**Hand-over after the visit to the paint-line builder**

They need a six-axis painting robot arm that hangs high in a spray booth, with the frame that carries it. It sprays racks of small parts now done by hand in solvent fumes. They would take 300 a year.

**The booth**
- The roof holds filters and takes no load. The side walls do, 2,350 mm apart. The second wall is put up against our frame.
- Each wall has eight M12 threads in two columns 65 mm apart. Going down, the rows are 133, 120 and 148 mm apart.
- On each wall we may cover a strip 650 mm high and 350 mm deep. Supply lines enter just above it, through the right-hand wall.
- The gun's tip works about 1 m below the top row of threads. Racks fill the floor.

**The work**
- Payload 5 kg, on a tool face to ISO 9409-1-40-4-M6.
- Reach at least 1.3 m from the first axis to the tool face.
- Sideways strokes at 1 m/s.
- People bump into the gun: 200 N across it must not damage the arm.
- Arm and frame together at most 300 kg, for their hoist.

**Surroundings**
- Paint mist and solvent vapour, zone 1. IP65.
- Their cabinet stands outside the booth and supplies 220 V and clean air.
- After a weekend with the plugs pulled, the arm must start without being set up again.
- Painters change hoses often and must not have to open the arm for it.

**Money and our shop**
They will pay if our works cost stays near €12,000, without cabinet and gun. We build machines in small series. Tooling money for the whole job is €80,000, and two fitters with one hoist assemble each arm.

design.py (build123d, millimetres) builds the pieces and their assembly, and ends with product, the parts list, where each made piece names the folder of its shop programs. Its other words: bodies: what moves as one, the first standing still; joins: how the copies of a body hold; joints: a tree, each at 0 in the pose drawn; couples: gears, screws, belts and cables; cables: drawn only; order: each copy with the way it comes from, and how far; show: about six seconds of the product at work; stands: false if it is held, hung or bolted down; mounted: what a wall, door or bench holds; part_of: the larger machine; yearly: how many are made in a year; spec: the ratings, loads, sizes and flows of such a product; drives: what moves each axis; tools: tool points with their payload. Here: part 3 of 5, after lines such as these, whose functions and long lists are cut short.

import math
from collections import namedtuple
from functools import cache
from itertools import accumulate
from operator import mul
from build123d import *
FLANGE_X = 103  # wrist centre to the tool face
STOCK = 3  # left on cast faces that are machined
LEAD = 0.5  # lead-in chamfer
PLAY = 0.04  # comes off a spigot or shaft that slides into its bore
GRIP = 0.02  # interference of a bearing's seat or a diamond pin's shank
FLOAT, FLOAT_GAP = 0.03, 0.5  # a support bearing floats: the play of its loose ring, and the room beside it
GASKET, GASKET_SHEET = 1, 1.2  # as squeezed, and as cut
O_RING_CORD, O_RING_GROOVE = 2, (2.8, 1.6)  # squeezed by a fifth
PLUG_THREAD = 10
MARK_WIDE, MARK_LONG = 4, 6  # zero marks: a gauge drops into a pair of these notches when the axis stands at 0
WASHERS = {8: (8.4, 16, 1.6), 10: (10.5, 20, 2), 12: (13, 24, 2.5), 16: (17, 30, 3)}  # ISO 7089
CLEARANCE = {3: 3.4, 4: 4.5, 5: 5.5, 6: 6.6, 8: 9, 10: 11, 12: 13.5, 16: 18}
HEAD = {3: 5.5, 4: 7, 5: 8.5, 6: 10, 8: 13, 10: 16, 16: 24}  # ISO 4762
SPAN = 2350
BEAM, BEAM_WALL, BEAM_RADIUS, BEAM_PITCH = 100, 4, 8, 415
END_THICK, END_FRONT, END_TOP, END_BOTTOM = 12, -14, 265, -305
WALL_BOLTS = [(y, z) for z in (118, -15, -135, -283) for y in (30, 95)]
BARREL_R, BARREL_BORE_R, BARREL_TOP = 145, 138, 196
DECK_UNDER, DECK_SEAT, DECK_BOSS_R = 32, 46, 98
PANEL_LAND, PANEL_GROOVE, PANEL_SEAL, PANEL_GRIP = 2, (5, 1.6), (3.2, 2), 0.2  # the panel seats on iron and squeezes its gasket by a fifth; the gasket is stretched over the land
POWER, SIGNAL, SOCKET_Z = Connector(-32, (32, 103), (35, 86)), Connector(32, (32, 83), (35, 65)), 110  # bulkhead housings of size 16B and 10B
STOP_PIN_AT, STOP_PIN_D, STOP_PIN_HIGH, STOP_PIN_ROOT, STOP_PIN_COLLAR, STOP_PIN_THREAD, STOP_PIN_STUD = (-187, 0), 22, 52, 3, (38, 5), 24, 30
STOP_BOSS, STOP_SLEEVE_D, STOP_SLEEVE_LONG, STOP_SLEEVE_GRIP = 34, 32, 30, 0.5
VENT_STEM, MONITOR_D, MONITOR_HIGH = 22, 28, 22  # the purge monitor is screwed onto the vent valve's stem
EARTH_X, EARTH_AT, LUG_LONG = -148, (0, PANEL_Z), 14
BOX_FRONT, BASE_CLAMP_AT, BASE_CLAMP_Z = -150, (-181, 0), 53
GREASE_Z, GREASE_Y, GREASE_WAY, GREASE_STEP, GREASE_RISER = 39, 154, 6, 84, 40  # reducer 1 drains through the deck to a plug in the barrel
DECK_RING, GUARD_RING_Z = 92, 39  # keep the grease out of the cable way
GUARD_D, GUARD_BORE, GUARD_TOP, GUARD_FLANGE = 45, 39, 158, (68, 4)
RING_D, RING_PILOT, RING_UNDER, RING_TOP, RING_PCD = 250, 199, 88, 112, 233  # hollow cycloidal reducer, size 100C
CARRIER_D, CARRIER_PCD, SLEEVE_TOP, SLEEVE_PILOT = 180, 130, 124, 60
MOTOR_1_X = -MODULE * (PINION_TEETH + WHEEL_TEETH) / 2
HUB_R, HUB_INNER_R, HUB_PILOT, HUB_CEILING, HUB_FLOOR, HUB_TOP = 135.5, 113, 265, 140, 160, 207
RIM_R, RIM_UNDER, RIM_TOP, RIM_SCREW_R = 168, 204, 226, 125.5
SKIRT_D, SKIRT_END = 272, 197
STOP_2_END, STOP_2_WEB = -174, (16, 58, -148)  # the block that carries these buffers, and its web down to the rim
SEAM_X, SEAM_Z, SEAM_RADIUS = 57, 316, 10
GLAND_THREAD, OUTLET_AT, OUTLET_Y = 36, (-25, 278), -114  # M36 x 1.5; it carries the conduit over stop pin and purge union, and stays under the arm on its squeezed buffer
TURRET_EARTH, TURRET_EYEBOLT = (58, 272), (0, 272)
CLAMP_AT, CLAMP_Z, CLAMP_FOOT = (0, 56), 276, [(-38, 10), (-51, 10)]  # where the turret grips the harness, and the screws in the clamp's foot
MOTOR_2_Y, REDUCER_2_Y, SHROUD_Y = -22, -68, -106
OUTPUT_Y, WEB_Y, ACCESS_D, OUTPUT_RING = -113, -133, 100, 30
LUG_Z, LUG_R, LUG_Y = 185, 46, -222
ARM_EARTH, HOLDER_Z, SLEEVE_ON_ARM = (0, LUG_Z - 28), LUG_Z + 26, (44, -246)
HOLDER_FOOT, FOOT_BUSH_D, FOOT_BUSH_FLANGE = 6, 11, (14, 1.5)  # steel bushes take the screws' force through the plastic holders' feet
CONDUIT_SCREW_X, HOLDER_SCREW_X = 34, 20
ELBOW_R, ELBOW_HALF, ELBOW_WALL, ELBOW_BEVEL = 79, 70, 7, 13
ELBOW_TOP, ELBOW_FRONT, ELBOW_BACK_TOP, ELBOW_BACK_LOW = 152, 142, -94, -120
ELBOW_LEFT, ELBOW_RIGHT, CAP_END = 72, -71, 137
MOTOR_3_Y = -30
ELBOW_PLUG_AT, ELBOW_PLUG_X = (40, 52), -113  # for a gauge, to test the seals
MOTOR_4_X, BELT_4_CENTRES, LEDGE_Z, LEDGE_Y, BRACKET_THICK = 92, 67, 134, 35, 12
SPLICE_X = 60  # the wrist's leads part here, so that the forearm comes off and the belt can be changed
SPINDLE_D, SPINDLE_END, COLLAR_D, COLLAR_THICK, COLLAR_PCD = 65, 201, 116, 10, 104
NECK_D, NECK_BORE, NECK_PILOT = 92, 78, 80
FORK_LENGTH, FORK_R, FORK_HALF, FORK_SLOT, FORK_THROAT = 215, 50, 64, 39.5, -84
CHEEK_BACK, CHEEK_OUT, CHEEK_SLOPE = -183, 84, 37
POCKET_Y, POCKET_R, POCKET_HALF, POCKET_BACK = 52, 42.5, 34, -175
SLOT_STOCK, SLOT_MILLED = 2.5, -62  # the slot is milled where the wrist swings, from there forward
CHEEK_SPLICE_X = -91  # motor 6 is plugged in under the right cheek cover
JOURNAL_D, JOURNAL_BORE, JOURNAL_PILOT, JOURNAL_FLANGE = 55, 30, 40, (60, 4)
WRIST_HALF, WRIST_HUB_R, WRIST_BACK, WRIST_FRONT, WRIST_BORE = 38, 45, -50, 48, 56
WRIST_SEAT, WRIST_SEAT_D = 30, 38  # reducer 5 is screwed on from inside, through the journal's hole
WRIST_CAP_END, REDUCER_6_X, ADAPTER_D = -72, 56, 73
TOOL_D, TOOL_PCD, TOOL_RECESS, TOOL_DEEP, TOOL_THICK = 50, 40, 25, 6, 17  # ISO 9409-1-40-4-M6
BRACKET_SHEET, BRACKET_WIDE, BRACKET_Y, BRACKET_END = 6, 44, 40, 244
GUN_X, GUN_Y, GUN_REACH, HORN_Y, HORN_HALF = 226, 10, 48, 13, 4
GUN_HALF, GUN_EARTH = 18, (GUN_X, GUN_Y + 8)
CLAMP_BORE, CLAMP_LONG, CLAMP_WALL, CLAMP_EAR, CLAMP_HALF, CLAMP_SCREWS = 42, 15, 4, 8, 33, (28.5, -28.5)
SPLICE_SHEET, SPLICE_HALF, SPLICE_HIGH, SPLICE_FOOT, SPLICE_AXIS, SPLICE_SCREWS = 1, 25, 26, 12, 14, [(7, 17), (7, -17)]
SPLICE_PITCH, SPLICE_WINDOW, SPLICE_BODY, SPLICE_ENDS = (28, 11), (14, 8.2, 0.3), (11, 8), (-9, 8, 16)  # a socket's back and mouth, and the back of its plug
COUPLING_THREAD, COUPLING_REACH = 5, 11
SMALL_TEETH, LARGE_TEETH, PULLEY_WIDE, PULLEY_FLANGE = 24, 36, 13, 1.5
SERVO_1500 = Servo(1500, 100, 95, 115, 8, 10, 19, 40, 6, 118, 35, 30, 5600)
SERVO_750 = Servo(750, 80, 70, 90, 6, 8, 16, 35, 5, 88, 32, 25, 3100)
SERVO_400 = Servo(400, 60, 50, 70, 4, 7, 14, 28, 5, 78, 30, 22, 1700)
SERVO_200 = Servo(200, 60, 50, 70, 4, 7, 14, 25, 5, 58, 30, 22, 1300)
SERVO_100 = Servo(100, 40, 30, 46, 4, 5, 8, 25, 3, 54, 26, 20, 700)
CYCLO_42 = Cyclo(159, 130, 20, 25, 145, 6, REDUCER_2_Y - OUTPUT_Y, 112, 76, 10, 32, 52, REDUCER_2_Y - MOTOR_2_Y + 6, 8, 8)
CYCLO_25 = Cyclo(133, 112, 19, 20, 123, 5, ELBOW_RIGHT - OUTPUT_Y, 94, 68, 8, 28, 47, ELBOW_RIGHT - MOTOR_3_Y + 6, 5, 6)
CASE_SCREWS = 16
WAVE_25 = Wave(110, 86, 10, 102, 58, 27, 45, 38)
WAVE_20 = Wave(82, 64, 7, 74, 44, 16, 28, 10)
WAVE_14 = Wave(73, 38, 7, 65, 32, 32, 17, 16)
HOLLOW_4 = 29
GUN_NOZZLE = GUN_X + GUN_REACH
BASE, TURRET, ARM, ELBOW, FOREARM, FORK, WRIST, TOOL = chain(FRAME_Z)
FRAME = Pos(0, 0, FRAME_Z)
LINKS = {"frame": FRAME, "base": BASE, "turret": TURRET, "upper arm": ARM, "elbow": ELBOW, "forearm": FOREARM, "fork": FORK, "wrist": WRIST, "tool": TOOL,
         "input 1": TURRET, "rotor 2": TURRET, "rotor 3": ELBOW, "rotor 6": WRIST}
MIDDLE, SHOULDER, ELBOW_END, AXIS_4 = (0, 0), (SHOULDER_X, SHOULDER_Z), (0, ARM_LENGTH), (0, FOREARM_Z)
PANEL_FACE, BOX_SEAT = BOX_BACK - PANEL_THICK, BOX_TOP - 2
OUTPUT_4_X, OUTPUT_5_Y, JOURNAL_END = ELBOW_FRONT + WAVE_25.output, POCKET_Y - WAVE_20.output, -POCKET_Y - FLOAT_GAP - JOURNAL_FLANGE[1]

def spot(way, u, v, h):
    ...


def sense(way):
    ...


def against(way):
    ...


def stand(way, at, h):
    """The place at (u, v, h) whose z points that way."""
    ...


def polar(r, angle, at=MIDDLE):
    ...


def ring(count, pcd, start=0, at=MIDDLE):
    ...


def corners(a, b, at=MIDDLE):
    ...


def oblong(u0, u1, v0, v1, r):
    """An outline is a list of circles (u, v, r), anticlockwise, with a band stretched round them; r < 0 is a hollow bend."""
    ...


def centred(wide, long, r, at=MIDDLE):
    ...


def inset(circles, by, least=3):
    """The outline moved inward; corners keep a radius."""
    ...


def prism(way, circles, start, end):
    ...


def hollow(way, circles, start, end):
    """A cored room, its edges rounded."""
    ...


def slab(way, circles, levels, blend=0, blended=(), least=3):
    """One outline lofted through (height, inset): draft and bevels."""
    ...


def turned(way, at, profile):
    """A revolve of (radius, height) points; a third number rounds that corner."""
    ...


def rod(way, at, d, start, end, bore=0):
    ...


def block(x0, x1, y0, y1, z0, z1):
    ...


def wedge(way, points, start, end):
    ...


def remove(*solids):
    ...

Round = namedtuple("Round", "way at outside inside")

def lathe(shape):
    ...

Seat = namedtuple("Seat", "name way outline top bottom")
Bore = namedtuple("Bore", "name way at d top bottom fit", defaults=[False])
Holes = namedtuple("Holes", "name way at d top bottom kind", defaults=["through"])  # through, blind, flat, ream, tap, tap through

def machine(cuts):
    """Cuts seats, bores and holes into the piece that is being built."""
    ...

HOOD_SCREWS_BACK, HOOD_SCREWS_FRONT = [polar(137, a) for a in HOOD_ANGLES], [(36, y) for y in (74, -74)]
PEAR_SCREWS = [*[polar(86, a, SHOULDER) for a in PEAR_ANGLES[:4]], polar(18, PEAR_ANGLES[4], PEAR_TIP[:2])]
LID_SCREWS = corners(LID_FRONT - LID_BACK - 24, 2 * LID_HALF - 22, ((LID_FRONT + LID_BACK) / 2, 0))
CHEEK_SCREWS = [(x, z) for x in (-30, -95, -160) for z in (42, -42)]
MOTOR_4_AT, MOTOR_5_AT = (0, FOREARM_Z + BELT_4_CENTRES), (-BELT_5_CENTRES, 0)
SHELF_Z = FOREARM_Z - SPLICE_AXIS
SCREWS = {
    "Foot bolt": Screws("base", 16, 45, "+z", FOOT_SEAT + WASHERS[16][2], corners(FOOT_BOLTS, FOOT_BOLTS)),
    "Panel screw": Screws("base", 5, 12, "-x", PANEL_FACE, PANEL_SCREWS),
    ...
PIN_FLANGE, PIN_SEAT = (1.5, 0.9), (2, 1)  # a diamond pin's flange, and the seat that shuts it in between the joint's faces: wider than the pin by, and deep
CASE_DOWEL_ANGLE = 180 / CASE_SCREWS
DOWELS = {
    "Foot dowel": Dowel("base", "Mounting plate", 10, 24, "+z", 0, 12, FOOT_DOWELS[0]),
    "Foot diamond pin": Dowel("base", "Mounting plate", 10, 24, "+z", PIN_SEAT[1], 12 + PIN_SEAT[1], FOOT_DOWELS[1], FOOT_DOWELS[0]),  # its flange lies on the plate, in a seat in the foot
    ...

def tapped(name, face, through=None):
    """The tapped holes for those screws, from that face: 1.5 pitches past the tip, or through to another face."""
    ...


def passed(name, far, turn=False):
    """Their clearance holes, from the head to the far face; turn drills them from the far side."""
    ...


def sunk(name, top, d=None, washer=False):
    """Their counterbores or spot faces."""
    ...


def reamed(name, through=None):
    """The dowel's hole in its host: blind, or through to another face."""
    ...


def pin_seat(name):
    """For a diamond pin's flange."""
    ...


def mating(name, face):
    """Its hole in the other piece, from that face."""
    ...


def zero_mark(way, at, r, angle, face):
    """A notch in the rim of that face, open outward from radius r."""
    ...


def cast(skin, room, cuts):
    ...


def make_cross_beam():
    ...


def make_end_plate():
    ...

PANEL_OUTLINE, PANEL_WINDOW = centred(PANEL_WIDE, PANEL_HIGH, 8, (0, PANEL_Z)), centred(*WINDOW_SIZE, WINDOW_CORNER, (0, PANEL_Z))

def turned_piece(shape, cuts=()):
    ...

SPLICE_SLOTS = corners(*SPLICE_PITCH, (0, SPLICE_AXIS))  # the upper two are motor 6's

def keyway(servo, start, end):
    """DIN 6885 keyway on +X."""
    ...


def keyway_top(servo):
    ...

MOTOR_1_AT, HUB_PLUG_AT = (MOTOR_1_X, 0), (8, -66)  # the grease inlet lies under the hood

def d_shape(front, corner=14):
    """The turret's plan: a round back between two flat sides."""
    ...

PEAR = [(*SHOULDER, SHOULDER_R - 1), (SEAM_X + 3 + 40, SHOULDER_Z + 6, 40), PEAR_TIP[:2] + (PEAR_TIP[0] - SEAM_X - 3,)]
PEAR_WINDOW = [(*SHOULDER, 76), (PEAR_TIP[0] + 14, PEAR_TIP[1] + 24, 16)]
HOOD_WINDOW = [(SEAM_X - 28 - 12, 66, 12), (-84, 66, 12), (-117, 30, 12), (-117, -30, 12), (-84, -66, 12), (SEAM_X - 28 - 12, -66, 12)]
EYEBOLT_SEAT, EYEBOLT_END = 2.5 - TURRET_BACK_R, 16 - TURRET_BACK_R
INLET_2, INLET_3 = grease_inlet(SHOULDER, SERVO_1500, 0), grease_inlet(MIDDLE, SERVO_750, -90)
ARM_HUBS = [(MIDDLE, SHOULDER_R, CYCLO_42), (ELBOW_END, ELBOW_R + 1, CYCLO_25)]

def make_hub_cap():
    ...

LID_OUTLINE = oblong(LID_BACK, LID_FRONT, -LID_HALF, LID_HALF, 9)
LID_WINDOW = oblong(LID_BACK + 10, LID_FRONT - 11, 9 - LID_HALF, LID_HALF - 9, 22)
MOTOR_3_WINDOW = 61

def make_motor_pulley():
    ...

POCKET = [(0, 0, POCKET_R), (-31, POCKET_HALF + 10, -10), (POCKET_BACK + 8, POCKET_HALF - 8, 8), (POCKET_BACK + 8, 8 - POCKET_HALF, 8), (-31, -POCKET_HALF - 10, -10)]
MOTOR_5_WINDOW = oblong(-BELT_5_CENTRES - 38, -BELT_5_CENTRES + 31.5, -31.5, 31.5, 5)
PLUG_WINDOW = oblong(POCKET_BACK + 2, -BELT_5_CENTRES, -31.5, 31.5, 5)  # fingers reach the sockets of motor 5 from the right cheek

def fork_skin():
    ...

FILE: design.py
@cache
def fork_room():
    inside = FORK_R - 7
    section = [(FORK_THROAT - 12, 26, 5), (FORK_THROAT - 25, inside - 5, 5), (CHEEK_BACK + 3, inside - 8, 8), (CHEEK_BACK + 3, 8 - inside, 8), (FORK_THROAT - 25, 5 - inside, 5), (FORK_THROAT - 12, -26, 5)]
    with BuildPart() as room:
        add(hollow("y", section, -42, 42))
        add(rod("x", MIDDLE, NECK_BORE, -FORK_LENGTH - 12, CHEEK_BACK + 10))
        add([prism("y", MOTOR_5_WINDOW, -FORK_HALF, FORK_HALF), prism("y", PLUG_WINDOW, -FORK_HALF, 0)])
        for side in (1, -1):
            add(prism("y", inset(POCKET, 1.5), side * (POCKET_Y + 2), side * (FORK_HALF + 9)))
    return room.part


BEARING_5, SEAL_5 = (JOURNAL_D, 68, 7), (JOURNAL_D, 65, 4)  # 6711, and its lip seal
CHEEK_OUTLINE = [(0, 0, FORK_R - 1), (CHEEK_BACK + 10, FORK_R - 11, 10), (CHEEK_BACK + 10, 11 - FORK_R, 10)]
FORK_CUTS = [
    Seat("neck seat", "-x", [(0, 0, COLLAR_D / 2 + 6)], -FORK_LENGTH - STOCK - 1, -FORK_LENGTH),
    Bore("neck pilot", "-x", MIDDLE, NECK_PILOT + 6, -FORK_LENGTH, 4 - FORK_LENGTH, True), tapped("Fork screw", -FORK_LENGTH), reamed("Fork dowel"), pin_seat("Fork dowel"),
    *[cut for way, side, screw in (("+y", 1, "Left cheek screw"), ("-y", -1, "Right cheek screw")) for cut in (
        Seat("cheek", way, oblong(CHEEK_BACK - 16, FORK_R + 8, -FORK_R - 8, FORK_R + 8, 12), side * (FORK_HALF + STOCK), side * FORK_HALF),
        Seat("pocket", way, POCKET, side * FORK_HALF, side * POCKET_Y), tapped(screw, side * FORK_HALF))],
    Bore("reducer pilot", "+y", MIDDLE, WAVE_20.pilot, POCKET_Y, FORK_SLOT - 4, True),
    tapped("Case 5 screw", POCKET_Y, FORK_SLOT - 4), tapped("Plate screw", POCKET_Y, 38), tapped("Cheek splice screw", -POCKET_Y),
    Bore("bearing", "-y", MIDDLE, BEARING_5[1] - GRIP, -POCKET_Y, BEARING_5[2] - POCKET_Y, True), Bore("seal", "-y", MIDDLE, SEAL_5[1], BEARING_5[2] - POCKET_Y, 4 - FORK_SLOT, True),
    *[Seat("slot", way, oblong(SLOT_MILLED - 14, FORK_R + 14, -FORK_SLOT, FORK_SLOT, 11), sense(way) * (FORK_R + 1), -sense(way) * LEAD) for way in ("+z", "-z")],
    Seat("zero mark", "+z", [(0, FORK_SLOT + y, MARK_WIDE / 2) for y in (-4, MARK_LONG - MARK_WIDE / 2)], FORK_R, FORK_R - 2),
]


def make_wrist_fork():
    return cast(fork_skin(), fork_room(), FORK_CUTS)


CHEEK_HIGH = CHEEK_OUT - FORK_HALF - GASKET


def cheek_slope(drop):
    return wedge("y", [(CHEEK_BACK - 2, -9), (FORK_R + 5, -9), (FORK_R + 5, CHEEK_HIGH + 5 - drop), (CHEEK_BACK + CHEEK_SLOPE * 1.3, CHEEK_HIGH + 5 - drop), (CHEEK_BACK - 2, 2 - drop)], -60, 60)


@cache
def cheek_skin():
    with BuildPart() as skin:
        add(slab("z", CHEEK_OUTLINE, [(-2, 0), (CHEEK_HIGH - 8, 0.4), (CHEEK_HIGH, 7)], 5, [CHEEK_HIGH - 8, CHEEK_HIGH], 6))
        add(cheek_slope(0), mode=Mode.INTERSECT)
    return skin.part


@cache
def cheek_room():
    with BuildPart() as room:
        add(slab("z", POCKET, [(-3, 0), (CHEEK_HIGH - 9, 0.5), (CHEEK_HIGH - 4.5, 4)]))
        add(cheek_slope(5), mode=Mode.INTERSECT)
    return room.part


CHEEK_CUTS = [Seat("seat", "-z", inset(CHEEK_OUTLINE, -6), -2, 0), Holes("screw", "-z", CHEEK_SCREWS, CLEARANCE[4], 0, 7), Holes("screw", "+z", CHEEK_SCREWS, 8, CHEEK_HIGH, 7, "flat")]


def make_cheek_cover():
    return cast(cheek_skin(), cheek_room(), CHEEK_CUTS)


# ======== Wrist

JOURNAL = Round("y", MIDDLE, [(JOURNAL_FLANGE[0], JOURNAL_END, -POCKET_Y - FLOAT_GAP), (JOURNAL_D - FLOAT, -POCKET_Y - FLOAT_GAP, -WRIST_HALF), (JOURNAL_PILOT - PLAY, -WRIST_HALF, 3 - WRIST_HALF)],
                [(JOURNAL_BORE, JOURNAL_END, 3 - WRIST_HALF, 2, LEAD)])
JOURNAL_CUTS = [passed("Journal screw", -WRIST_HALF)]


def make_wrist_journal():
    return turned_piece(JOURNAL, JOURNAL_CUTS)


@cache
def wrist_skin():
    front, back, side = WRIST_FRONT + STOCK, WRIST_BACK - STOCK, WRIST_HALF + 2
    with BuildPart() as skin:
        add(slab("y", oblong(back, front, -WRIST_HALF, WRIST_HALF, 2), [(-side + 0.5, 1), (0, 0), (side - 0.5, 1)], least=1))
        add(prism("x", oblong(-side - 1, side + 1, -WRIST_HALF - 1, WRIST_HALF + 1, 14), back - 2, front + 2), mode=Mode.INTERSECT)
        add(turned("y", MIDDLE, [(0, -side), (WRIST_HUB_R - 1, -side, 3), (WRIST_HUB_R, 0), (WRIST_HUB_R - 1, side, 3), (0, side)]))
    return skin.part


@cache
def wrist_room():
    r = WRIST_BORE / 2
    return turned("x", MIDDLE, [(0, WRIST_BACK - 9), (r - STOCK, WRIST_BACK - 9), (r - STOCK, WRIST_BACK + 2), (r + 0.5, WRIST_BACK + 6), (r + 0.5, WRIST_FRONT - 6), (r - STOCK, WRIST_FRONT - 2), (r - STOCK, WRIST_FRONT + 9), (0, WRIST_FRONT + 9)])


WRIST_END = oblong(-WRIST_HALF - 10, WRIST_HALF + 10, -WRIST_HALF - 10, WRIST_HALF + 10, 20)
WRIST_CUTS = [
    *[Seat("side", way, oblong(WRIST_BACK - 10, WRIST_FRONT + 10, -WRIST_HUB_R - 6, WRIST_HUB_R + 6, 14), sense(way) * (WRIST_HALF + 2), sense(way) * WRIST_HALF) for way in ("+y", "-y")],
    Bore("reducer pilot", "+y", MIDDLE, WAVE_20.output_d, WRIST_HALF, OUTPUT_5_Y, True), passed("Output 5 screw", OUTPUT_5_Y, True), reamed("Output 5 dowel", WRIST_SEAT),
    Bore("journal pilot", "-y", MIDDLE, JOURNAL_PILOT, -WRIST_HALF, -18, True), Bore("screw seat", "-y", MIDDLE, WRIST_SEAT_D, 19, WRIST_SEAT), tapped("Journal screw", -WRIST_HALF),
    zero_mark("+y", MIDDLE, WRIST_HUB_R - 3, 90, WRIST_HALF),
    Seat("front", "+x", WRIST_END, WRIST_FRONT + STOCK, WRIST_FRONT), Bore("adapter pilot", "+x", MIDDLE, WRIST_BORE, WRIST_FRONT, WRIST_FRONT - 7, True), tapped("Case 6 screw", WRIST_FRONT),
    zero_mark("+x", MIDDLE, WRIST_HALF - 3, 90, WRIST_FRONT),
    Seat("back", "-x", WRIST_END, WRIST_BACK - STOCK, WRIST_BACK), Bore("cap pilot", "-x", MIDDLE, WRIST_BORE, WRIST_BACK, WRIST_BACK + 7, True), tapped("Wrist cap screw", WRIST_BACK),
]


def make_wrist_body():
    return cast(wrist_skin(), wrist_room(), WRIST_CUTS)

WRIST_CAP = Round("x", MIDDLE, [(WRIST_BORE + 2, WRIST_CAP_END, WRIST_BACK - 4, 3, LEAD), (ADAPTER_D, WRIST_BACK - 4, WRIST_BACK), (WRIST_BORE - PLAY, WRIST_BACK, WRIST_BACK + 2, LEAD, 0.3)],
                  [(0, WRIST_CAP_END, WRIST_CAP_END + 6), (WRIST_BORE - 4, WRIST_CAP_END + 6, WRIST_BACK + 2, 0, 0.3)])
WRIST_CAP_CUTS = [passed("Wrist cap screw", WRIST_BACK, True)]


def make_wrist_cap():
    return turned_piece(WRIST_CAP, WRIST_CAP_CUTS)


ADAPTER = Round("x", MIDDLE, [(WRIST_BORE - PLAY, WRIST_FRONT - 2, WRIST_FRONT), (ADAPTER_D, WRIST_FRONT, REDUCER_6_X)], [(SERVO_100.pilot, WRIST_FRONT - 2, REDUCER_6_X - 4), (WAVE_14.pilot, REDUCER_6_X - 4, REDUCER_6_X)])
ADAPTER_CUTS = [Holes("Case 6 screw", "+x", SCREWS["Case 6 screw"].at, CLEARANCE[4], REDUCER_6_X, WRIST_FRONT), Holes("Motor 6 screw", "+x", SCREWS["Motor 6 screw"].at, 4, REDUCER_6_X, WRIST_FRONT - 2, "tap through")]


def make_motor_adapter():
    return turned_piece(ADAPTER, ADAPTER_CUTS)


FLANGE_BACK = FLANGE_X - TOOL_THICK
TOOL_FLANGE = Round("x", MIDDLE, [(TOOL_D, FLANGE_BACK, FLANGE_X)], [(WAVE_14.output_d, FLANGE_BACK, FLANGE_BACK + 2), (0, FLANGE_BACK + 2, FLANGE_X - TOOL_DEEP), (TOOL_RECESS, FLANGE_X - TOOL_DEEP, FLANGE_X)])
TOOL_DOWEL = polar(TOOL_PCD / 2, 180)
TOOL_FLANGE_CUTS = [sunk("Flange screw", FLANGE_X - TOOL_DEEP, 7.5), passed("Flange screw", FLANGE_BACK + 2), reamed("Output 6 dowel"), tapped("Tool screw", FLANGE_X, FLANGE_BACK),
                    Holes("dowel", "+x", [TOOL_DOWEL], 6, FLANGE_X, FLANGE_X - 7, "ream"), zero_mark("+x", MIDDLE, TOOL_D / 2 - 3, 90, FLANGE_X)]


def make_tool_flange():
    return turned_piece(TOOL_FLANGE, TOOL_FLANGE_CUTS)


BRACKET_TAIL, BRACKET_BEND, BRACKET_CORNER, DOWEL_HOLE = -28, 6, 6, 6.2


def make_gun_bracket():
    t, half = BRACKET_SHEET, BRACKET_WIDE / 2
    with BuildPart() as bracket:
        with BuildSketch() as side:
            Polygon((FLANGE_X, BRACKET_TAIL), (FLANGE_X + t, BRACKET_TAIL), (FLANGE_X + t, BRACKET_Y - t), (BRACKET_END, BRACKET_Y - t), (BRACKET_END, BRACKET_Y), (FLANGE_X, BRACKET_Y), align=None)
            fillet(side.vertices().sort_by_distance((FLANGE_X + t, BRACKET_Y - t))[0], BRACKET_BEND)
            fillet(side.vertices().sort_by_distance((FLANGE_X, BRACKET_Y))[0], BRACKET_BEND + t)
        extrude(amount=half, both=True)
        fillet(bracket.edges().filter_by(Axis.X).group_by(Axis.Y)[0] + bracket.edges().filter_by(Axis.Y).group_by(Axis.X)[-1], BRACKET_CORNER)
        machine([passed("Tool screw", FLANGE_X), passed("Gun screw", BRACKET_Y - t), Holes("dowel", "+x", [TOOL_DOWEL], DOWEL_HOLE, FLANGE_X + t, FLANGE_X)])
    return bracket.part


# ======== Gaskets, drawn as cut and so into what squeezes them

Gasket = namedtuple("Gasket", "outline window screws thread sheet", defaults=[GASKET_SHEET])
GASKETS = {
    "Panel gasket": Gasket(inset(PANEL_WINDOW, PANEL_GRIP - PANEL_LAND - PANEL_SEAL[0]), inset(PANEL_WINDOW, PANEL_GRIP - PANEL_LAND), [], None, PANEL_SEAL[1]),
    "Hood gasket": Gasket(d_shape(SEAM_X - SEAM_RADIUS - 1), HOOD_WINDOW, HOOD_SCREWS_BACK + HOOD_SCREWS_FRONT, 5),
    "Shoulder gasket": Gasket(PEAR, PEAR_WINDOW, PEAR_SCREWS, 5),
    "Cap gasket": Gasket([(0, 0, ELBOW_R - 0.5)], [(0, 0, MOTOR_3_WINDOW)], SCREWS["Elbow cap screw"].at, 5),
    "Lid gasket": Gasket(LID_OUTLINE, LID_WINDOW, LID_SCREWS, 5),
    "Cheek gasket": Gasket(CHEEK_OUTLINE, POCKET, CHEEK_SCREWS, 4),
}


def make_gasket(name):
    g = GASKETS[name]
    with BuildPart() as gasket:
        add(prism("z", g.outline, 0, g.sheet))
        remove(prism("z", g.window, 0, g.sheet), *[rod("z", at, CLEARANCE[g.thread], 0, g.sheet) for at in g.screws])
    return gasket.part


# ======== Bought: servo motors with brake and encoder; the shaft points to +Z from the flange's face

def servo_body(s, start, end):
    reach, r = s.pcd / math.sqrt(8), HEAD[s.screw] / 2 + 0.7
    half = s.square / 2
    notches = [prism("z", oblong(reach - r, s.square, reach - r, s.square, r), start, end).rotate(Axis.Z, a) for a in (0, 90, 180, 270)]
    return block(-half, half, -half, half, start, end).cut(*notches)


def make_stator(s):
    with BuildPart() as stator:
        add(block(-s.square / 2, s.square / 2, -s.square / 2, s.square / 2, -s.flange, 0) & rod("z", MIDDLE, s.pcd + 2.2 * s.screw, -s.flange, 0))
        add([servo_body(s, -s.stator, -s.flange), lathe(Round("z", MIDDLE, [(s.pilot - PLAY, -1, 3)], None))])
        remove(rod("z", MIDDLE, s.shaft + 0.08, -s.stator, 3), rod("z", MIDDLE, s.square / 2 + 1, 8 - s.stator, -s.flange - 4))
        machine([Holes("", "+z", ring(4, s.pcd, 45), CLEARANCE[s.screw], 0, -s.flange)])
    return stator.part


END_SCREW = {SERVO_1500: (6, 16), SERVO_750: (5, 13), SERVO_100: (3, 8)}  # the tapped end of the shaft


def make_rotor(s):
    disc = -s.stator - s.brake / 2
    with BuildPart() as rotor:
        add(lathe(Round("z", MIDDLE, [(s.shaft - 0.01, -s.stator - s.brake - 6, s.reach)], None)))
        add([rod("z", MIDDLE, s.square / 2, 8.1 - s.stator, -s.flange - 4.1), rod("z", MIDDLE, s.square * 0.6, disc - 2, disc + 2)])  # magnets, brake disc
        add(block(s.shaft / 2 - 1, keyway_top(s) - 0.3, -s.key / 2 + 0.01, s.key / 2 - 0.01, 12, s.reach - 1))
        if s in END_SCREW:
            remove(rod("z", MIDDLE, END_SCREW[s][0], s.reach - END_SCREW[s][1], s.reach))
    return rotor.part


def motor_socket(s, kind):
    """How far the socket stands out on +X, and where it lies along the motor."""
    return {"power": (0.6 * s.square, -s.stator - s.brake / 2), "encoder": (0.5 * s.square, -s.stator - s.brake - s.encoder / 2)}[kind]


def socket_block(s, kind):
    x, z = motor_socket(s, kind)
    return block(s.square * 0.31, x, -s.square / 10, s.square / 10, z - 7, z + 7)


def make_brake(s):
    disc = -s.stator - s.brake / 2
    with BuildPart() as brake:
        add([servo_body(s, -s.stator - s.brake, -s.stator), socket_block(s, "power")])
        remove(rod("z", MIDDLE, s.shaft + 1, -s.stator - s.brake, -s.stator), rod("z", MIDDLE, s.square * 0.6 + 2, disc - 2.3, disc + 2.3))
    return brake.part


def make_encoder(s):
    back = -s.stator - s.brake
    with BuildPart() as encoder:
        add([lathe(Round("z", MIDDLE, [(s.square * 0.66, back - s.encoder, back, 2, 0)], None)), socket_block(s, "encoder")])
        remove(rod("z", MIDDLE, s.shaft + 1, back - 7, back))
    return encoder.part


# ======== Bought: reducers; the output looks to +Z from the face that the case is seated on

def race(d, start, end, grow=0.0, section=(5, 4)):
    """A main bearing that lies between a case and its output, or its room."""
    return rod("z", MIDDLE, d + 2 * section[1], start - grow, end + grow, d - 2 * section[0] - 2 * grow)


def cycloid_races(c):
    return [(3 - c.back, 13 - c.back), (c.flange - 1, c.flange + 9)]


def o_ring_groove(d, z):
    return rod("z", MIDDLE, d + 2, z - O_RING_GROOVE[0] / 2, z + O_RING_GROOVE[0] / 2, d - 2 * O_RING_GROOVE[1])


def make_cycloid_case(c):
    with BuildPart() as case:
        add(lathe(Round("z", MIDDLE, [(c.pilot - PLAY, -c.back, 0), (c.d - PLAY, 0, c.flange), (c.pilot, c.flange, c.flange + 12)], [(c.carrier + 0.1, -c.back, c.flange + 12)])))
        remove(*[race(c.carrier, *z) for z in cycloid_races(c)], o_ring_groove(c.pilot, -4))
        machine([Holes("", "+z", ring(CASE_SCREWS, c.pcd), CLEARANCE[c.screw], c.flange, 0), Holes("", "+z", [polar(c.pcd / 2, CASE_DOWEL_ANGLE)], c.dowel, c.flange, 0)])
    return case.part


CARRIER_THREAD = 18


def make_cycloid_carrier(c):
    with BuildPart() as carrier:
        add(lathe(Round("z", MIDDLE, [(c.carrier - PLAY, 1 - c.back, c.output)], [(c.hub + 2, 1 - c.back, -1), (22, -1, c.flange + 8), (14, c.flange + 8, c.output)])))
        remove(*[race(c.carrier, *z, 0.05) for z in cycloid_races(c)])
        machine([Holes("", "+z", ring(8, c.output_pcd, 22.5), c.output_screw, c.output, c.output - CARRIER_THREAD, "flat"),
                 Holes("", "+z", [(c.output_pcd / 2, 0)], c.output_dowel, c.output, c.output - 12, "flat")])
    return carrier.part


def make_cycloid_input(c, s, head):
    """The input gear: its hub takes the motor's keyed shaft, which ends 6 short of the seat."""
    with BuildPart() as gear:
        add(lathe(Round("z", MIDDLE, [(c.hub, c.tail, -2), (20, -2, head)], [(s.shaft, c.tail, -6), (CLEARANCE[END_SCREW[s][0]], -6, head)])))
        remove(keyway(s, c.tail, -6))
    return gear.part


def make_main_bearing(d, wide, section=(5, 4)):
    with BuildPart() as bearing:
        add(race(d, 0, wide, 0, section))
    return bearing.part


RING_RACES, SLEEVE_D = [(60, 72), (92, 104)], 70


def make_ring_case():
    with BuildPart() as case:
        add(lathe(Round("z", MIDDLE, [(RING_PILOT, DECK_SEAT + 10, RING_UNDER), (RING_D, RING_UNDER, RING_TOP), (RING_PILOT - PLAY, RING_TOP, RING_TOP + 7)], [(CARRIER_D + 0.1, DECK_SEAT + 10, RING_TOP + 7)])))
        remove(*[race(CARRIER_D, *z) for z in RING_RACES], o_ring_groove(RING_PILOT, RING_TOP + 3.5))
        machine([passed("Ring screw", RING_TOP), mating("Ring dowel", RING_TOP)])
    return case.part


def make_ring_carrier():
    with BuildPart() as carrier:
        add(lathe(Round("z", MIDDLE, [(CARRIER_D - PLAY, DECK_SEAT, RING_TOP - 3)], [(GUARD_D + 3, DECK_SEAT, DECK_SEAT + 9), (SLEEVE_D + 0.08, DECK_SEAT + 9, RING_TOP - 3)])))
        remove(*[race(CARRIER_D, *z, 0.05) for z in RING_RACES], rod("z", MIDDLE, SLEEVE_D + 21, 69.9, 82.1))
        machine([Holes("", "-z", SCREWS["Carrier screw"].at, 10, DECK_SEAT, DECK_SEAT + 20, "flat"), mating("Carrier dowel", DECK_SEAT)])
    return carrier.part


def make_ring_input():
    with BuildPart() as sleeve:
        add(lathe(Round("z", MIDDLE, [(SLEEVE_D, DECK_SEAT + 10, 70), (SLEEVE_D + 20, 70, 82), (SLEEVE_D, 82, RING_TOP - 2), (88, RING_TOP - 2, SLEEVE_TOP), (SLEEVE_PILOT - PLAY, SLEEVE_TOP, SLEEVE_TOP + 5)],
                        [(GUARD_D + 3, DECK_SEAT + 10, SLEEVE_TOP + 5)])))
        machine([Holes("", "+z", SCREWS["Wheel screw"].at, 5, SLEEVE_TOP, SLEEVE_TOP - 11, "flat")])
    return sleeve.part


# Strain-wave units: the steps of case, output and wave generator, the crossed rollers, and the case's screw holes
WAVE_PARTS = {
    WAVE_25: ([(WAVE_25.pilot - PLAY, -6, 0), (WAVE_25.d - PLAY, 0, WAVE_25.flange), (84, WAVE_25.flange, 23)], [(WAVE_25.input_d + 0.08, -6, 0.9), (64, 0.9, 11.1), (WAVE_25.output_d + 0.1, 11.1, 23)],
              [(WAVE_25.output_d - PLAY, 11.5, WAVE_25.output)], [(HOLLOW_4, 11.5, WAVE_25.output)],
              [(WAVE_25.input_d - 0.01, -38, 1), (63, 1, 11)], [(HOLLOW_4, -38, 11)], (13, 21, (3, 5)), ring(8, WAVE_25.pcd, 22.5)),
    WAVE_20: ([(60, -11, -WAVE_20.flange), (WAVE_20.d, -WAVE_20.flange, 0), (WAVE_20.pilot - PLAY, 0, 12)], [(WAVE_20.input_d + 0.08, -11, -7.1), (51, -7.1, 1.1), (WAVE_20.output_d + 0.1, 1.1, 12)],
              [(WAVE_20.output_d - PLAY, 1.5, WAVE_20.output)], None,
              [(WAVE_20.input_d - 0.01, -25, -7), (50, -7, 1)], None, (4, 10, (2.5, 4)), ring(8, WAVE_20.pcd, 22.5)),
    WAVE_14: ([(WAVE_14.pilot - PLAY, -3, 0), (WAVE_14.d, 0, WAVE_14.flange), (56, WAVE_14.flange, 28)], [(WAVE_14.input_d + 0.08, -3, 2.9), (36, 2.9, 11.1), (WAVE_14.output_d + 0.1, 11.1, 28)],
              [(WAVE_14.output_d - PLAY, 11.5, WAVE_14.output)], [(17, 11.5, 21.5), (7, 21.5, WAVE_14.output)],
              [(WAVE_14.input_d, -2, 3), (35, 3, 11), (WAVE_14.input_d, 11, 21)], [(SERVO_100.shaft, -2, 15), (CLEARANCE[3], 15, 21)], (20, 26, (3, 5)), ring(4, WAVE_14.pcd, 45)),
}
WAVE_THREADS = {WAVE_25: (8, 5, 11), WAVE_20: (6, 5, 11), WAVE_14: (6, 4, 8.5)}  # blind, in the output's face
WAVE_DOWELS = {WAVE_25: DOWELS["Spindle dowel"], WAVE_20: DOWELS["Output 5 dowel"], WAVE_14: DOWELS["Output 6 dowel"]}
FLAT = 0.5  # for a pulley's set screw


def make_wave_case(w):
    outside, inside, *_, (start, end, section), places = WAVE_PARTS[w]
    with BuildPart() as case:
        add(lathe(Round("z", MIDDLE, outside, inside)))
        remove(race(w.output_d, start, end, 0, section))
        machine([Holes("", "+z", places, CLEARANCE[4], 15, -15)] if w is WAVE_20 else [Holes("", "+z", places, CLEARANCE[4], w.flange, 0)])
    return case.part


def make_wave_output(w):
    _, _, outside, inside, _, _, (start, end, section), _ = WAVE_PARTS[w]
    with BuildPart() as output:
        add(lathe(Round("z", MIDDLE, outside, inside)))
        remove(race(w.output_d, start, end, 0.05, section))
        count, d, deep = WAVE_THREADS[w]
        machine([Holes("", "+z", ring(count, w.output_pcd), d, w.output, w.output - deep, "flat")])
        if w in WAVE_DOWELS:
            machine([Holes("", "+z", [WAVE_DOWELS[w].at], WAVE_DOWELS[w].d, w.output, w.output - 6, "flat")])
    return output.part


def make_wave_generator(w):
    outside, inside = WAVE_PARTS[w][4:6]
    with BuildPart() as generator:
        add(lathe(Round("z", MIDDLE, outside, inside)))
        if w is WAVE_14:
            remove(keyway(SERVO_100, -2, 15))
        else:
            end = outside[0][1]
            remove(block(-10, 10, -w.input_d / 2 + FLAT, -w.input_d, end, end + PULLEY_WIDE + 0.5))
    return generator.part


# ======== Bought: bearings, seals and fasteners

def make_bearing_ring(size, outer):
    bore, d, wide = size
    middle = (bore + d) / 2
    steps = [(middle + 0.08, 0, wide / 3), (middle + 2.08, wide / 3, wide * 2 / 3), (middle + 0.08, wide * 2 / 3, wide)]
    with BuildPart() as ring_:
        if outer:
            add(lathe(Round("z", MIDDLE, [(d, 0, wide, 0.3, 0.3)], [(*step, 0, 0) for step in [(middle + 3, 0, 1), (middle + 0.08, 1, wide / 3), steps[1], (middle + 0.08, wide * 2 / 3, wide - 1), (middle + 3, wide - 1, wide)]])))
        else:
            add(lathe(Round("z", MIDDLE, [(*step, 0, 0) for step in [(middle - 2, 0, 1), (middle, 1, wide / 3 + 0.04), (middle + 2, wide / 3 + 0.04, wide * 2 / 3 - 0.04), (middle, wide * 2 / 3 - 0.04, wide - 1), (middle - 2, wide - 1, wide)]], [(bore, 0, wide, 0.3, 0.3)])))
    return ring_.part


def make_lip_seal(size):
    bore, d, wide = size
    a, b = bore / 2, d / 2
    with BuildPart() as seal:
        add(turned("z", MIDDLE, [(a + 0.6, 0), (b, 0), (b, wide), (b - 1.3, wide), (b - 1.3, 1.4), (a + 2, 1.4), (a + 2, wide - 0.6), (a + 0.6, wide - 0.6), (a, wide - 1.4), (a, wide - 2)]))
    return seal.part


def make_v_ring():  # sold with a bore of 247 and 10.5 high; drawn as stretched on the skirt with its lip bent
    r, root = SKIRT_D / 2, RIM_UNDER - 6
    with BuildPart() as seal:
        add(turned("z", MIDDLE, [(r, RIM_UNDER), (r, root), (r + 6, BARREL_TOP - 0.2), (r + 6.5, BARREL_TOP + 0.6), (r + 2, root + 1), (r + 4.5, root + 1.5), (r + 4.5, RIM_UNDER)]))
    return seal.part


def o_ring_bore(pilot):
    return round(pilot - 2 * O_RING_GROOVE[1])


O_RINGS = {  # bores: of those in a pilot's groove, and of those between two faces
    **{name: o_ring_bore(d) for name, d in (("O ring 1", RING_PILOT), ("O ring 2", CYCLO_42.pilot), ("O ring 3", CYCLO_25.pilot), ("Guard O ring", GUARD_D))},
    **{name: d - 2 * O_RING_CORD for name, d in (("Deck O ring", DECK_RING), ("Motor O ring", SERVO_1500.pilot), ("Output O ring", OUTPUT_RING))},
}


def make_o_ring(name):
    with BuildPart() as ring_:
        Torus((O_RINGS[name] + O_RING_CORD) / 2, O_RING_CORD / 2)
    return ring_.part


KEY = {3: 2.5, 4: 3, 5: 4, 6: 5, 8: 6, 10: 8, 16: 14}


@cache
def make_cap_screw(d, length):  # ISO 4762
    with BuildPart() as screw:
        add(lathe(Round("z", MIDDLE, [(d, -length, 0, min(0.12 * d, 0.6), 0), (HEAD[d], 0, d, 0, HEAD[d] / 20)], None)))
        with BuildSketch(Plane.XY.offset(d)):
            RegularPolygon(KEY[d] / 2, 6, major_radius=False)
        extrude(amount=-0.55 * d, mode=Mode.SUBTRACT)
    return screw.part


@cache
def make_set_screw(d, length):  # ISO 4026
    with BuildPart() as screw:
        add(lathe(Round("z", MIDDLE, [(d, -length, 0, 0.12 * d, 0)], None)))
        with BuildSketch():
            RegularPolygon(d / 4, 6, major_radius=False)
        extrude(amount=-2.3, mode=Mode.SUBTRACT)
    return screw.part


def hexagon(flats, start, end):
    return wedge("z", ring(6, flats / math.cos(math.radians(30))), start, end)


WALL_BOLT = (12, 35, 18, 7.5)


def make_wall_bolt():  # ISO 4017
    d, length, flats, head = WALL_BOLT
    with BuildPart() as bolt:
        add([lathe(Round("z", MIDDLE, [(d, -length, 0, 0.6, 0)], None)), hexagon(flats, 0, head)])
    return bolt.part


def make_washer(bore, d, thick):
    with BuildPart() as washer:
        add(rod("z", MIDDLE, d, 0, thick, bore))
    return washer.part


def make_dowel(d, length):  # ISO 2338
    with BuildPart() as dowel:
        add(lathe(Round("z", MIDDLE, [(d, 0, length, d / 10, d / 10)], None)))
    return dowel.part


def make_diamond_pin(d, length, shank):  # its head bears with two lands on Y and gives about 0.1 either way along X
    land, r, head = d / 5, (d - PLAY) / 2, shank + PIN_FLANGE[1]
    waist = land / 2 + r * math.tan(math.radians(30))
    with BuildPart() as pin:
        add(lathe(Round("z", MIDDLE, [(d + GRIP, 0, shank, d / 10, 0), (d + PIN_FLANGE[0], shank, head, 0, 0), (2 * r, head, length, 0, d / 10)], None)))
        with BuildSketch(Plane.XY.offset(head)):
            Circle(d)
            Polygon((waist, 0), (land / 2, r), (-land / 2, r), (-waist, 0), (-land / 2, -r), (land / 2, -r), align=None, mode=Mode.SUBTRACT)
        extrude(amount=length - head, mode=Mode.SUBTRACT)
    return pin.part


def make_screw_plug():  # DIN 908
    with BuildPart() as plug:
        add(lathe(Round("z", MIDDLE, [(PLUG_THREAD, -8, 0, 0.6, 0), (14, 0, 3, 0, 0.5)], None)))
        remove(hexagon(5, -2, 3))
    return plug.part


# ======== Bought: connectors, fittings and the gun

SOCKET_HIGH, HOOD_LENGTH, INSERT_DEEP = 26, 50, 14


def make_socket(c):
    long = c.holes[1]
    with BuildPart() as socket:
        add([prism("z", centred(43, long + 10, 4), 0, 4), prism("z", centred(40, long - 11, 5), 4, SOCKET_HIGH), prism("z", centred(33, long - 20, 3), -INSERT_DEEP, 0)])
        remove(prism("z", centred(32, long - 23, 3), 10, SOCKET_HIGH))
        machine([Holes("", "+z", corners(*c.holes), CLEARANCE[4], 4, 0)])
    return socket.part


PLUG_END = SOCKET_HIGH + HOOD_LENGTH + 16


def make_plug(c):
    long, top = c.holes[1], SOCKET_HIGH + HOOD_LENGTH
    with BuildPart() as plug:
        add([slab("z", centred(42, long - 11, 5), [(SOCKET_HIGH, 0), (top, 2)], 3, [top]), prism("z", centred(32, long - 23, 3), 10, SOCKET_HIGH)])
        add([hexagon(27, top, top + 8), lathe(Round("z", MIDDLE, [(25, top + 8, PLUG_END, 0, 3)], None))])
        add([block(-23, 23, y - 3, y + 3, SOCKET_HIGH, SOCKET_HIGH + 14) for y in (20 - long / 2, long / 2 - 20)])  # latches
    return plug.part


def make_earth_lug():  # DIN 46234
    with BuildPart() as lug:
        add([prism("z", [(0, 0, 5), (0, LUG_LONG - 6, 2)], 0, 1), rod("y", (0, 2.5), 5, LUG_LONG - 7, LUG_LONG)])
        Hole(5.3 / 2)
    return lug.part


def make_splice_socket():  # it is pushed along +X into a splice plate, until its two barbed ears catch
    (back, mouth, _), (wide, high), edge = SPLICE_ENDS, SPLICE_BODY, SPLICE_WINDOW[0] / 2
    ear = [(-6, wide / 2 - 1), (-6, edge + 1), (0, edge + 1), (0, edge), (SPLICE_SHEET, edge), (SPLICE_SHEET, edge + 0.5), (4, edge - 0.3), (4, edge - 0.8), (-4.5, edge - 0.8), (-4.5, wide / 2 - 1)]
    with BuildPart() as socket:
        add([prism("x", centred(wide, high, 0.5), back, mouth), *[wedge("z", [(x, side * y) for x, y in ear], -2, 2) for side in (1, -1)]])
        remove(prism("x", centred(wide - 2, high - 2, 0.5), mouth - 6, mouth))
    return socket.part


def make_splice_plug():
    (_, mouth, back), (wide, high) = SPLICE_ENDS, SPLICE_BODY
    with BuildPart() as plug:
        add([prism("x", centred(wide, high, 0.5), mouth, back), prism("x", centred(wide - 2, high - 2, 0.5), mouth - 6, mouth)])
    return plug.part


def make_tube_coupling():
    with BuildPart() as coupling:
        add([lathe(Round("z", MIDDLE, [(3, -COUPLING_REACH, 0), (COUPLING_THREAD, 0, 6), (3, 6, COUPLING_REACH)], None)), hexagon(8, -3, 0)])
        remove(rod("z", MIDDLE, 1.8, -COUPLING_REACH, COUPLING_REACH))
    return coupling.part


def make_coupling_nut():  # ISO 4035
    with BuildPart() as nut:
        add(hexagon(8, 0, 2.7))
        Hole(COUPLING_THREAD / 2)
    return nut.part


def make_air_union(d, high, stem=10, port=None):
    with BuildPart() as union:
        add([rod("z", MIDDLE, 10, -stem, 0), hexagon(d + 3, 0, 8), lathe(Round("z", MIDDLE, [(d, 8, high - 10), (d - 3, high - 10, high - 5), (d - 1, high - 5, high)], None))])
        if port:  # a swivel for the hose
            add(rod("x", (0, port[1]), 11, -port[0], 0))
            remove(rod("x", (0, port[1]), 4, -port[0], 0))
        remove(rod("z", MIDDLE, 4 if port else 6, -stem, port[1] + 2 if port else high))
    return union.part


def make_purge_monitor():  # all air that leaves by the vent valve passes through it
    with BuildPart() as monitor:
        add(lathe(Round("z", MIDDLE, [(MONITOR_D, -MONITOR_HIGH, 0, 1, 1)], [(6, -MONITOR_HIGH, -12), (10, -12, 0)])))
        add(block(-4, 4, -MONITOR_D / 2 - 3, -8, 1 - MONITOR_HIGH, 9 - MONITOR_HIGH))  # socket of its contacts
    return monitor.part


def make_buffer(b):
    with BuildPart() as buffer:
        add([rod("z", MIDDLE, b.thread, -b.stud, 0), lathe(Round("z", MIDDLE, [(b.d, 0, b.high, 0, 2)], None))])
    return buffer.part


def make_stop_sleeve():  # drawn as sold, and so into the pin that it is stretched over
    return turned_piece(Round("z", MIDDLE, [(STOP_SLEEVE_D, 0, STOP_SLEEVE_LONG)], [(STOP_PIN_D - STOP_SLEEVE_GRIP, 0, STOP_SLEEVE_LONG)]))


CONDUIT_D, GLAND_LONG, GLAND_BORE, CLAMP_RISE = 40, 30, 30, 28


def make_conduit_gland():
    with BuildPart() as gland:
        add([rod("z", MIDDLE, GLAND_THREAD, -14, 0), hexagon(50, 0, 8), lathe(Round("z", MIDDLE, [(CONDUIT_D + 9, 8, GLAND_LONG, 0, 2)], None))])
        remove(rod("z", MIDDLE, GLAND_BORE, -14, 8), rod("z", MIDDLE, CONDUIT_D + 1, 8, GLAND_LONG))
    return gland.part


def make_foot_bush():
    return turned_piece(Round("z", MIDDLE, [(FOOT_BUSH_D, 0, HOLDER_FOOT, 0.2, 0), (FOOT_BUSH_FLANGE[0], HOLDER_FOOT, HOLDER_FOOT + FOOT_BUSH_FLANGE[1], 0, 0.2)],
                              [(CLEARANCE[6], 0, HOLDER_FOOT + FOOT_BUSH_FLANGE[1], 0, 0)]))


def make_conduit_clamp():
    with BuildPart() as clamp:
        add([prism("z", centred(2 * CONDUIT_SCREW_X + 17, 22, 8), 0, HOLDER_FOOT), rod("y", (0, CLAMP_RISE), CONDUIT_D + 12, -11, 11), block(-14, 14, -11, 11, 5, 10)])
        remove(rod("y", (0, CLAMP_RISE), CONDUIT_D + 3, -12, 12))
        machine([Holes("", "+z", [(x, 0) for x, _ in SCREWS["Clamp screw"].at], FOOT_BUSH_D, HOLDER_FOOT, 0)])
    return clamp.part


def make_cable_bush():
    long, r = 3 - WRIST_HALF - JOURNAL_END, JOURNAL_BORE / 2
    with BuildPart() as bush:
        add(lathe(Round("z", MIDDLE, [(JOURNAL_BORE + 1.4, -long - 2, -long, 1, 0), (JOURNAL_BORE - 0.1, -long, 0), (JOURNAL_BORE + 5, 0, 1.5)], [(JOURNAL_BORE - 2, -long - 2, 1.5, 0.2, 1)])))
        remove(*[block(-r - 5, r + 5, -1, 1, -long - 2, 12 - long).rotate(Axis.Z, a) for a in (0, 60, 120)])  # six barbed fingers
    return bush.part


GROMMET_AT, GROMMET_D, GROMMET_THICK = (40, 312), 90, 12
SLEEVE_OUTSIDE, HOSES_R, SLEEVE_ON_NECK, NECK_TIES, BEAM_TIES = 24, 10.5, (38, 50), (292, 312), (475, 790)
BEAM_TOP = (BEAM_PITCH + BEAM) / 2
BEAM_SECTION = oblong(0, BEAM, BEAM_TOP - BEAM, BEAM_TOP, BEAM_RADIUS)
ON_BEAM = {"power": (68, BEAM_TOP + 8.5), "signal": (51, BEAM_TOP + 6.5), "hoses": (20, BEAM_TOP + HOSES_R), "purge": (37, BEAM_TOP + 3.5)}
HANGER_X, HANGER_AT = -365, (-12, 105)  # the hoses hang under the beam here
TIE_Z, TIED_CONDUIT, TIED_SLEEVE, TIE_BITE = 310, (-10, -263), (42, -247), 0.3  # the sleeve is tied to the conduit beside the upper arm
TRUNK_TIE, IN_TRUNK_TIE = ((195, -30, 302), (-0.83, -0.47, 0.3)), {"power": (-3, 5, 8), "purge": (2.5, -5, 3), "signal": (10, 0, 6)}  # binds the supply lines near the base: place and heading
HOSES = [(8, "#e8402a plastic"), (8, "#e8402a plastic"), (6, "#c9ccce plastic")]
HOSE_OFF, GUN_EARTH_OFF = 4.8, 6.9  # from the middle of their bundle
HOSE_TIES = [((136, -185, 4), (0.72, 0.55, -0.4)), ((176, -147, 0), (0.6, 0.8, 0))]  # near the gun: place and heading


def make_wall_grommet():  # the lines pierce it and go on to the cabinet; here they end on its face
    with BuildPart() as grommet:
        add(lathe(Round("z", MIDDLE, [(GROMMET_D, 0, GROMMET_THICK, 0, 3)], None)))
    return grommet.part


def make_sleeve_holder():
    (u, v), r, low, high = SLEEVE_ON_ARM, SLEEVE_OUTSIDE / 2, HOLDER_Z - 8.5, HOLDER_Z + 8.5
    with BuildPart() as holder:
        add([prism("y", oblong(-HOLDER_SCREW_X - 8.5, u + 4, low, high, 5), LUG_Y - HOLDER_FOOT, LUG_Y), block(u - 10, u - 1, LUG_Y - 3, v, low, high)])
        add(rod("z", SLEEVE_ON_ARM, 2 * r + 9, low, high))
        remove(rod("z", SLEEVE_ON_ARM, 2 * r + 1, low, high))
        machine([Holes("", "-y", SCREWS["Holder screw"].at, FOOT_BUSH_D, LUG_Y - HOLDER_FOOT, LUG_Y)])
    return holder.part


def make_cable_tie(outline, latch, way="x"):
    with BuildPart() as tie:
        add([prism(way, inset(outline, -1.2), -2.4, 2.4), prism(way, [(*latch, 4)], -4, 4)])
        remove(prism(way, outline, -5, 5))
    return tie.part


def make_neck_tie():
    return make_cable_tie([(0, 0, NECK_D / 2), (*SLEEVE_ON_NECK, SLEEVE_OUTSIDE / 2 + 3)], (-NECK_D / 2 - 3, 0))


def make_beam_tie():
    return make_cable_tie([BEAM_SECTION[0], (*ON_BEAM["power"], 8.5), (*ON_BEAM["hoses"], HOSES_R + 0.5), *BEAM_SECTION[1:]], (BEAM + 3, BEAM_TOP - BEAM / 2))


def make_hose_hanger():
    return make_cable_tie([*BEAM_SECTION[:2], (*HANGER_AT, 18), BEAM_SECTION[3]], (BEAM + 3, BEAM_TOP - BEAM / 2))


def make_conduit_tie():
    r = CONDUIT_D / 2 - TIE_BITE
    return make_cable_tie([(*TIED_CONDUIT, r), (*TIED_SLEEVE, SLEEVE_OUTSIDE / 2 - TIE_BITE)], polar(r + 3, 200, TIED_CONDUIT), "z")


def make_trunk_tie():
    return make_cable_tie(inset(list(IN_TRUNK_TIE.values()), TIE_BITE), polar(IN_TRUNK_TIE["power"][2] + 3, 90, IN_TRUNK_TIE["power"][:2]), "z")


def make_hose_tie():
    r = HOSE_OFF + HOSES[0][0] / 2 - TIE_BITE
    return make_cable_tie([(0, 0, r)], (r + 3, 0), "z")


GUN_SIDE = BRACKET_Y - BRACKET_SHEET
GUN_PORTS = [(GUN_X + 10, 8), (GUN_X + 10, -8), (GUN_X - 10, 0)]  # atomising air, trigger air, paint
GUN_PORT_Y = GUN_Y - 36


def make_spray_gun():
    at = (GUN_Y, 0)
    with BuildPart() as gun:
        add(prism("x", oblong(GUN_Y - 19, GUN_SIDE, -GUN_HALF, GUN_HALF, 5), GUN_X - 20, GUN_X + 20))
        add(turned("x", at, [(0, GUN_X - 44), (7, GUN_X - 44), (7, GUN_X - 36), (16, GUN_X - 35, 3), (16, GUN_X - 20), (0, GUN_X - 20)]))  # piston cap and needle knob
        add(turned("x", at, [(0, GUN_X + 20), (12, GUN_X + 20), (12, GUN_X + 24), (16, GUN_X + 24), (16, GUN_X + 35), (11, GUN_X + 39), (2, GUN_X + 40), (1.5, GUN_X + 43), (0, GUN_X + 43)]))  # air cap
        add([wedge("z", [(GUN_X + 35, GUN_Y + side * 7), (GUN_X + 35, GUN_Y + side * 14), (GUN_NOZZLE, GUN_Y + side * HORN_Y), (GUN_NOZZLE, GUN_Y + side * 10)], -HORN_HALF, HORN_HALF) for side in (1, -1)])  # horns
        add([rod("y", p, 13, GUN_PORT_Y, GUN_Y - 18) for p in GUN_PORTS])
        add([rod("z", (GUN_X + 9, GUN_Y), 11, 17, 34), rod("z", (GUN_X - 9, GUN_Y), 11, 17, 31)])  # fan and air valves
        remove(rod("y", GUN_PORTS[2], 4, GUN_PORT_Y, GUN_Y + 2), rod("x", at, 4, GUN_PORTS[2][0], GUN_X + 36), rod("x", at, 1, GUN_X + 36, GUN_X + 43))  # paint passage
        machine([Holes("", "+y", SCREWS["Gun screw"].at, 6, GUN_SIDE, GUN_SIDE - 11, "flat"), Holes("", "-z", [GUN_EARTH], 5, -GUN_HALF, 9 - GUN_HALF, "flat")])
    return gun.part


# ======== Places

def on(link, way, at, h, turn=0):
    return LINKS[link] * stand(way, at, h) * Rot(0, 0, turn)


def screws(name):
    s = SCREWS[name]
    return [on(s.link, s.way, at, s.seat) * make_cap_screw(s.d, s.length) for at in s.at]


def washers(name, size=None):
    s = SCREWS[name]
    return [on(s.link, against(s.way), at, s.seat) * make_washer(*size or WASHERS[s.d]) for at in s.at]


def dowel(name):
    p = DOWELS[name]
    foot = p.face - sense(p.way) * p.deep
    if p.centre is None:
        return on(p.link, p.way, p.at, foot) * make_dowel(p.d, p.length)
    relief = spot(p.way, *p.centre, 0) - spot(p.way, *p.at, 0)
    return LINKS[p.link] * Plane(spot(p.way, *p.at, foot), relief, spot(p.way, 0, 0, sense(p.way))).location * make_diamond_pin(p.d, p.length, p.deep - PIN_SEAT[1])

MOTORS = {  # servo, place
    1: (SERVO_1500, on("turret", "-z", MOTOR_1_AT, HUB_FLOOR, -90)),
    2: (SERVO_1500, on("turret", "-y", SHOULDER, MOTOR_2_Y, 180)),
    3: (SERVO_750, on("elbow", "-y", MIDDLE, MOTOR_3_Y, 90)),
    4: (SERVO_400, on("elbow", "+x", MOTOR_4_AT, MOTOR_4_X, -90)),
    5: (SERVO_200, on("fork", "+y", MOTOR_5_AT, POCKET_Y, 180)),
    6: (SERVO_100, on("wrist", "+x", MIDDLE, WRIST_FRONT - 2, 180)),
}
M1, M2, M3, M4, M5, M6 = (place for _, place in MOTORS.values())
REDUCER_2, REDUCER_3 = on("turret", "-y", SHOULDER, REDUCER_2_Y), on("elbow", "-y", MIDDLE, ELBOW_RIGHT)
REDUCER_4, REDUCER_5, REDUCER_6 = on("elbow", "+x", AXIS_4, ELBOW_FRONT), on("fork", "-y", MIDDLE, POCKET_Y), on("wrist", "+x", MIDDLE, REDUCER_6_X)
PINION_PLACE = TURRET * Pos(MOTOR_1_X, 0, 0)
PULLEY_4, PULLEY_5 = M4 * Pos(0, 0, SERVO_400.reach - PULLEY_WIDE - 1), M5 * Pos(0, 0, SERVO_200.reach - PULLEY_WIDE)
DRIVEN_4, DRIVEN_5 = REDUCER_4 * Pos(0, 0, -22) * Rot(180, 0, 0), REDUCER_5 * Pos(0, 0, -25) * Rot(0, 0, 180)
BELT_4 = on("elbow", "+x", AXIS_4, MOTOR_4_X + SERVO_400.reach - 7, 90)
BELT_5 = on("fork", "+y", MIDDLE, POCKET_Y + SERVO_200.reach - 6.5, 180)
LEFT_CHEEK, RIGHT_CHEEK = on("fork", "+y", MIDDLE, FORK_HALF), on("fork", "-y", MIDDLE, -FORK_HALF)
END_PLACES = [on("frame", "+x", MIDDLE, x) for x in (-SPAN / 2, SPAN / 2 - END_THICK)]
WALL_PLACES = [on("frame", "+x" if side < 0 else "-x", at, side * (SPAN / 2 - END_THICK)) for side in (-1, 1) for at in WALL_BOLTS]
POWER_PLACE, SIGNAL_PLACE = (on("base", "-x", (c.y, SOCKET_Z), PANEL_FACE) for c in (POWER, SIGNAL))
SPLICE_PLACES = [on("elbow", "+z", (SPLICE_X, 0), SHELF_Z), on("fork", "-y", (CHEEK_SPLICE_X, 0), -POCKET_Y)]
CONNECTOR_PLACES = [plate * Pos(0, *at) for plate, count in zip(SPLICE_PLACES, (4, 2)) for at in SPLICE_SLOTS[:count]]
COUPLING_PLACES = [plate * stand("+x", (0, SPLICE_AXIS), 0) for plate in SPLICE_PLACES]
CLAMP_PLACES = [on("base", "+z", BASE_CLAMP_AT, BASE_CLAMP_Z, -90), on("turret", "+z", CLAMP_AT, CLAMP_Z)]
STAR_PLACES = {"base": on("base", "-z", BASE_CLAMP_AT, BASE_CLAMP_Z + CLAMP_LONG, 190), "turret": on("turret", "-z", CLAMP_AT, CLAMP_Z + CLAMP_LONG)}
PLUG_PLACES = [on("turret", "+z", HUB_PLUG_AT, HUB_FLOOR), *[on("upper arm", "-y", at, WEB_Y) for at, _, _ in ARM_HUBS], on("elbow", "-x", ELBOW_PLUG_AT, ELBOW_PLUG_X),
               on("turret", "+y", INLET_2, MOTOR_2_Y), on("elbow", "+y", INLET_3, MOTOR_3_Y), on("base", "+y", (0, GREASE_Z), GREASE_Y), on("turret", "-x", TURRET_EYEBOLT, EYEBOLT_SEAT)]
TRUNK_TIE_PLACE = FRAME * Plane(TRUNK_TIE[0], Vector(0, 0, 1).cross(Vector(TRUNK_TIE[1])), TRUNK_TIE[1]).location
LUG_PLACES = [on("base", "-x", EARTH_AT, EARTH_X, 180), on("turret", "-y", TURRET_EARTH, STOP_2_END), on("upper arm", "-y", ARM_EARTH, LUG_Y, 180), on("tool", "-z", GUN_EARTH, -GUN_HALF)]
SEAL_2, SEAL_3 = (CYCLO_42.hub, CYCLO_42.seal, 8), (CYCLO_25.hub, CYCLO_25.seal, 8)


def set_screw(place, z, tip, d, length):
    return place * stand("+y", (0, z), tip + length) * make_set_screw(d, length)


if __name__ == "__main__":
    cross_beam, end_plate, hub_cap, cheek_cover, motor_pulley = make_cross_beam(), make_end_plate(), make_hub_cap(), make_cheek_cover(), make_motor_pulley()
    cheek_gasket, washer, wall_bolt, gland = make_gasket("Cheek gasket"), make_washer(*WASHERS[12]), make_wall_bolt(), make_conduit_gland()
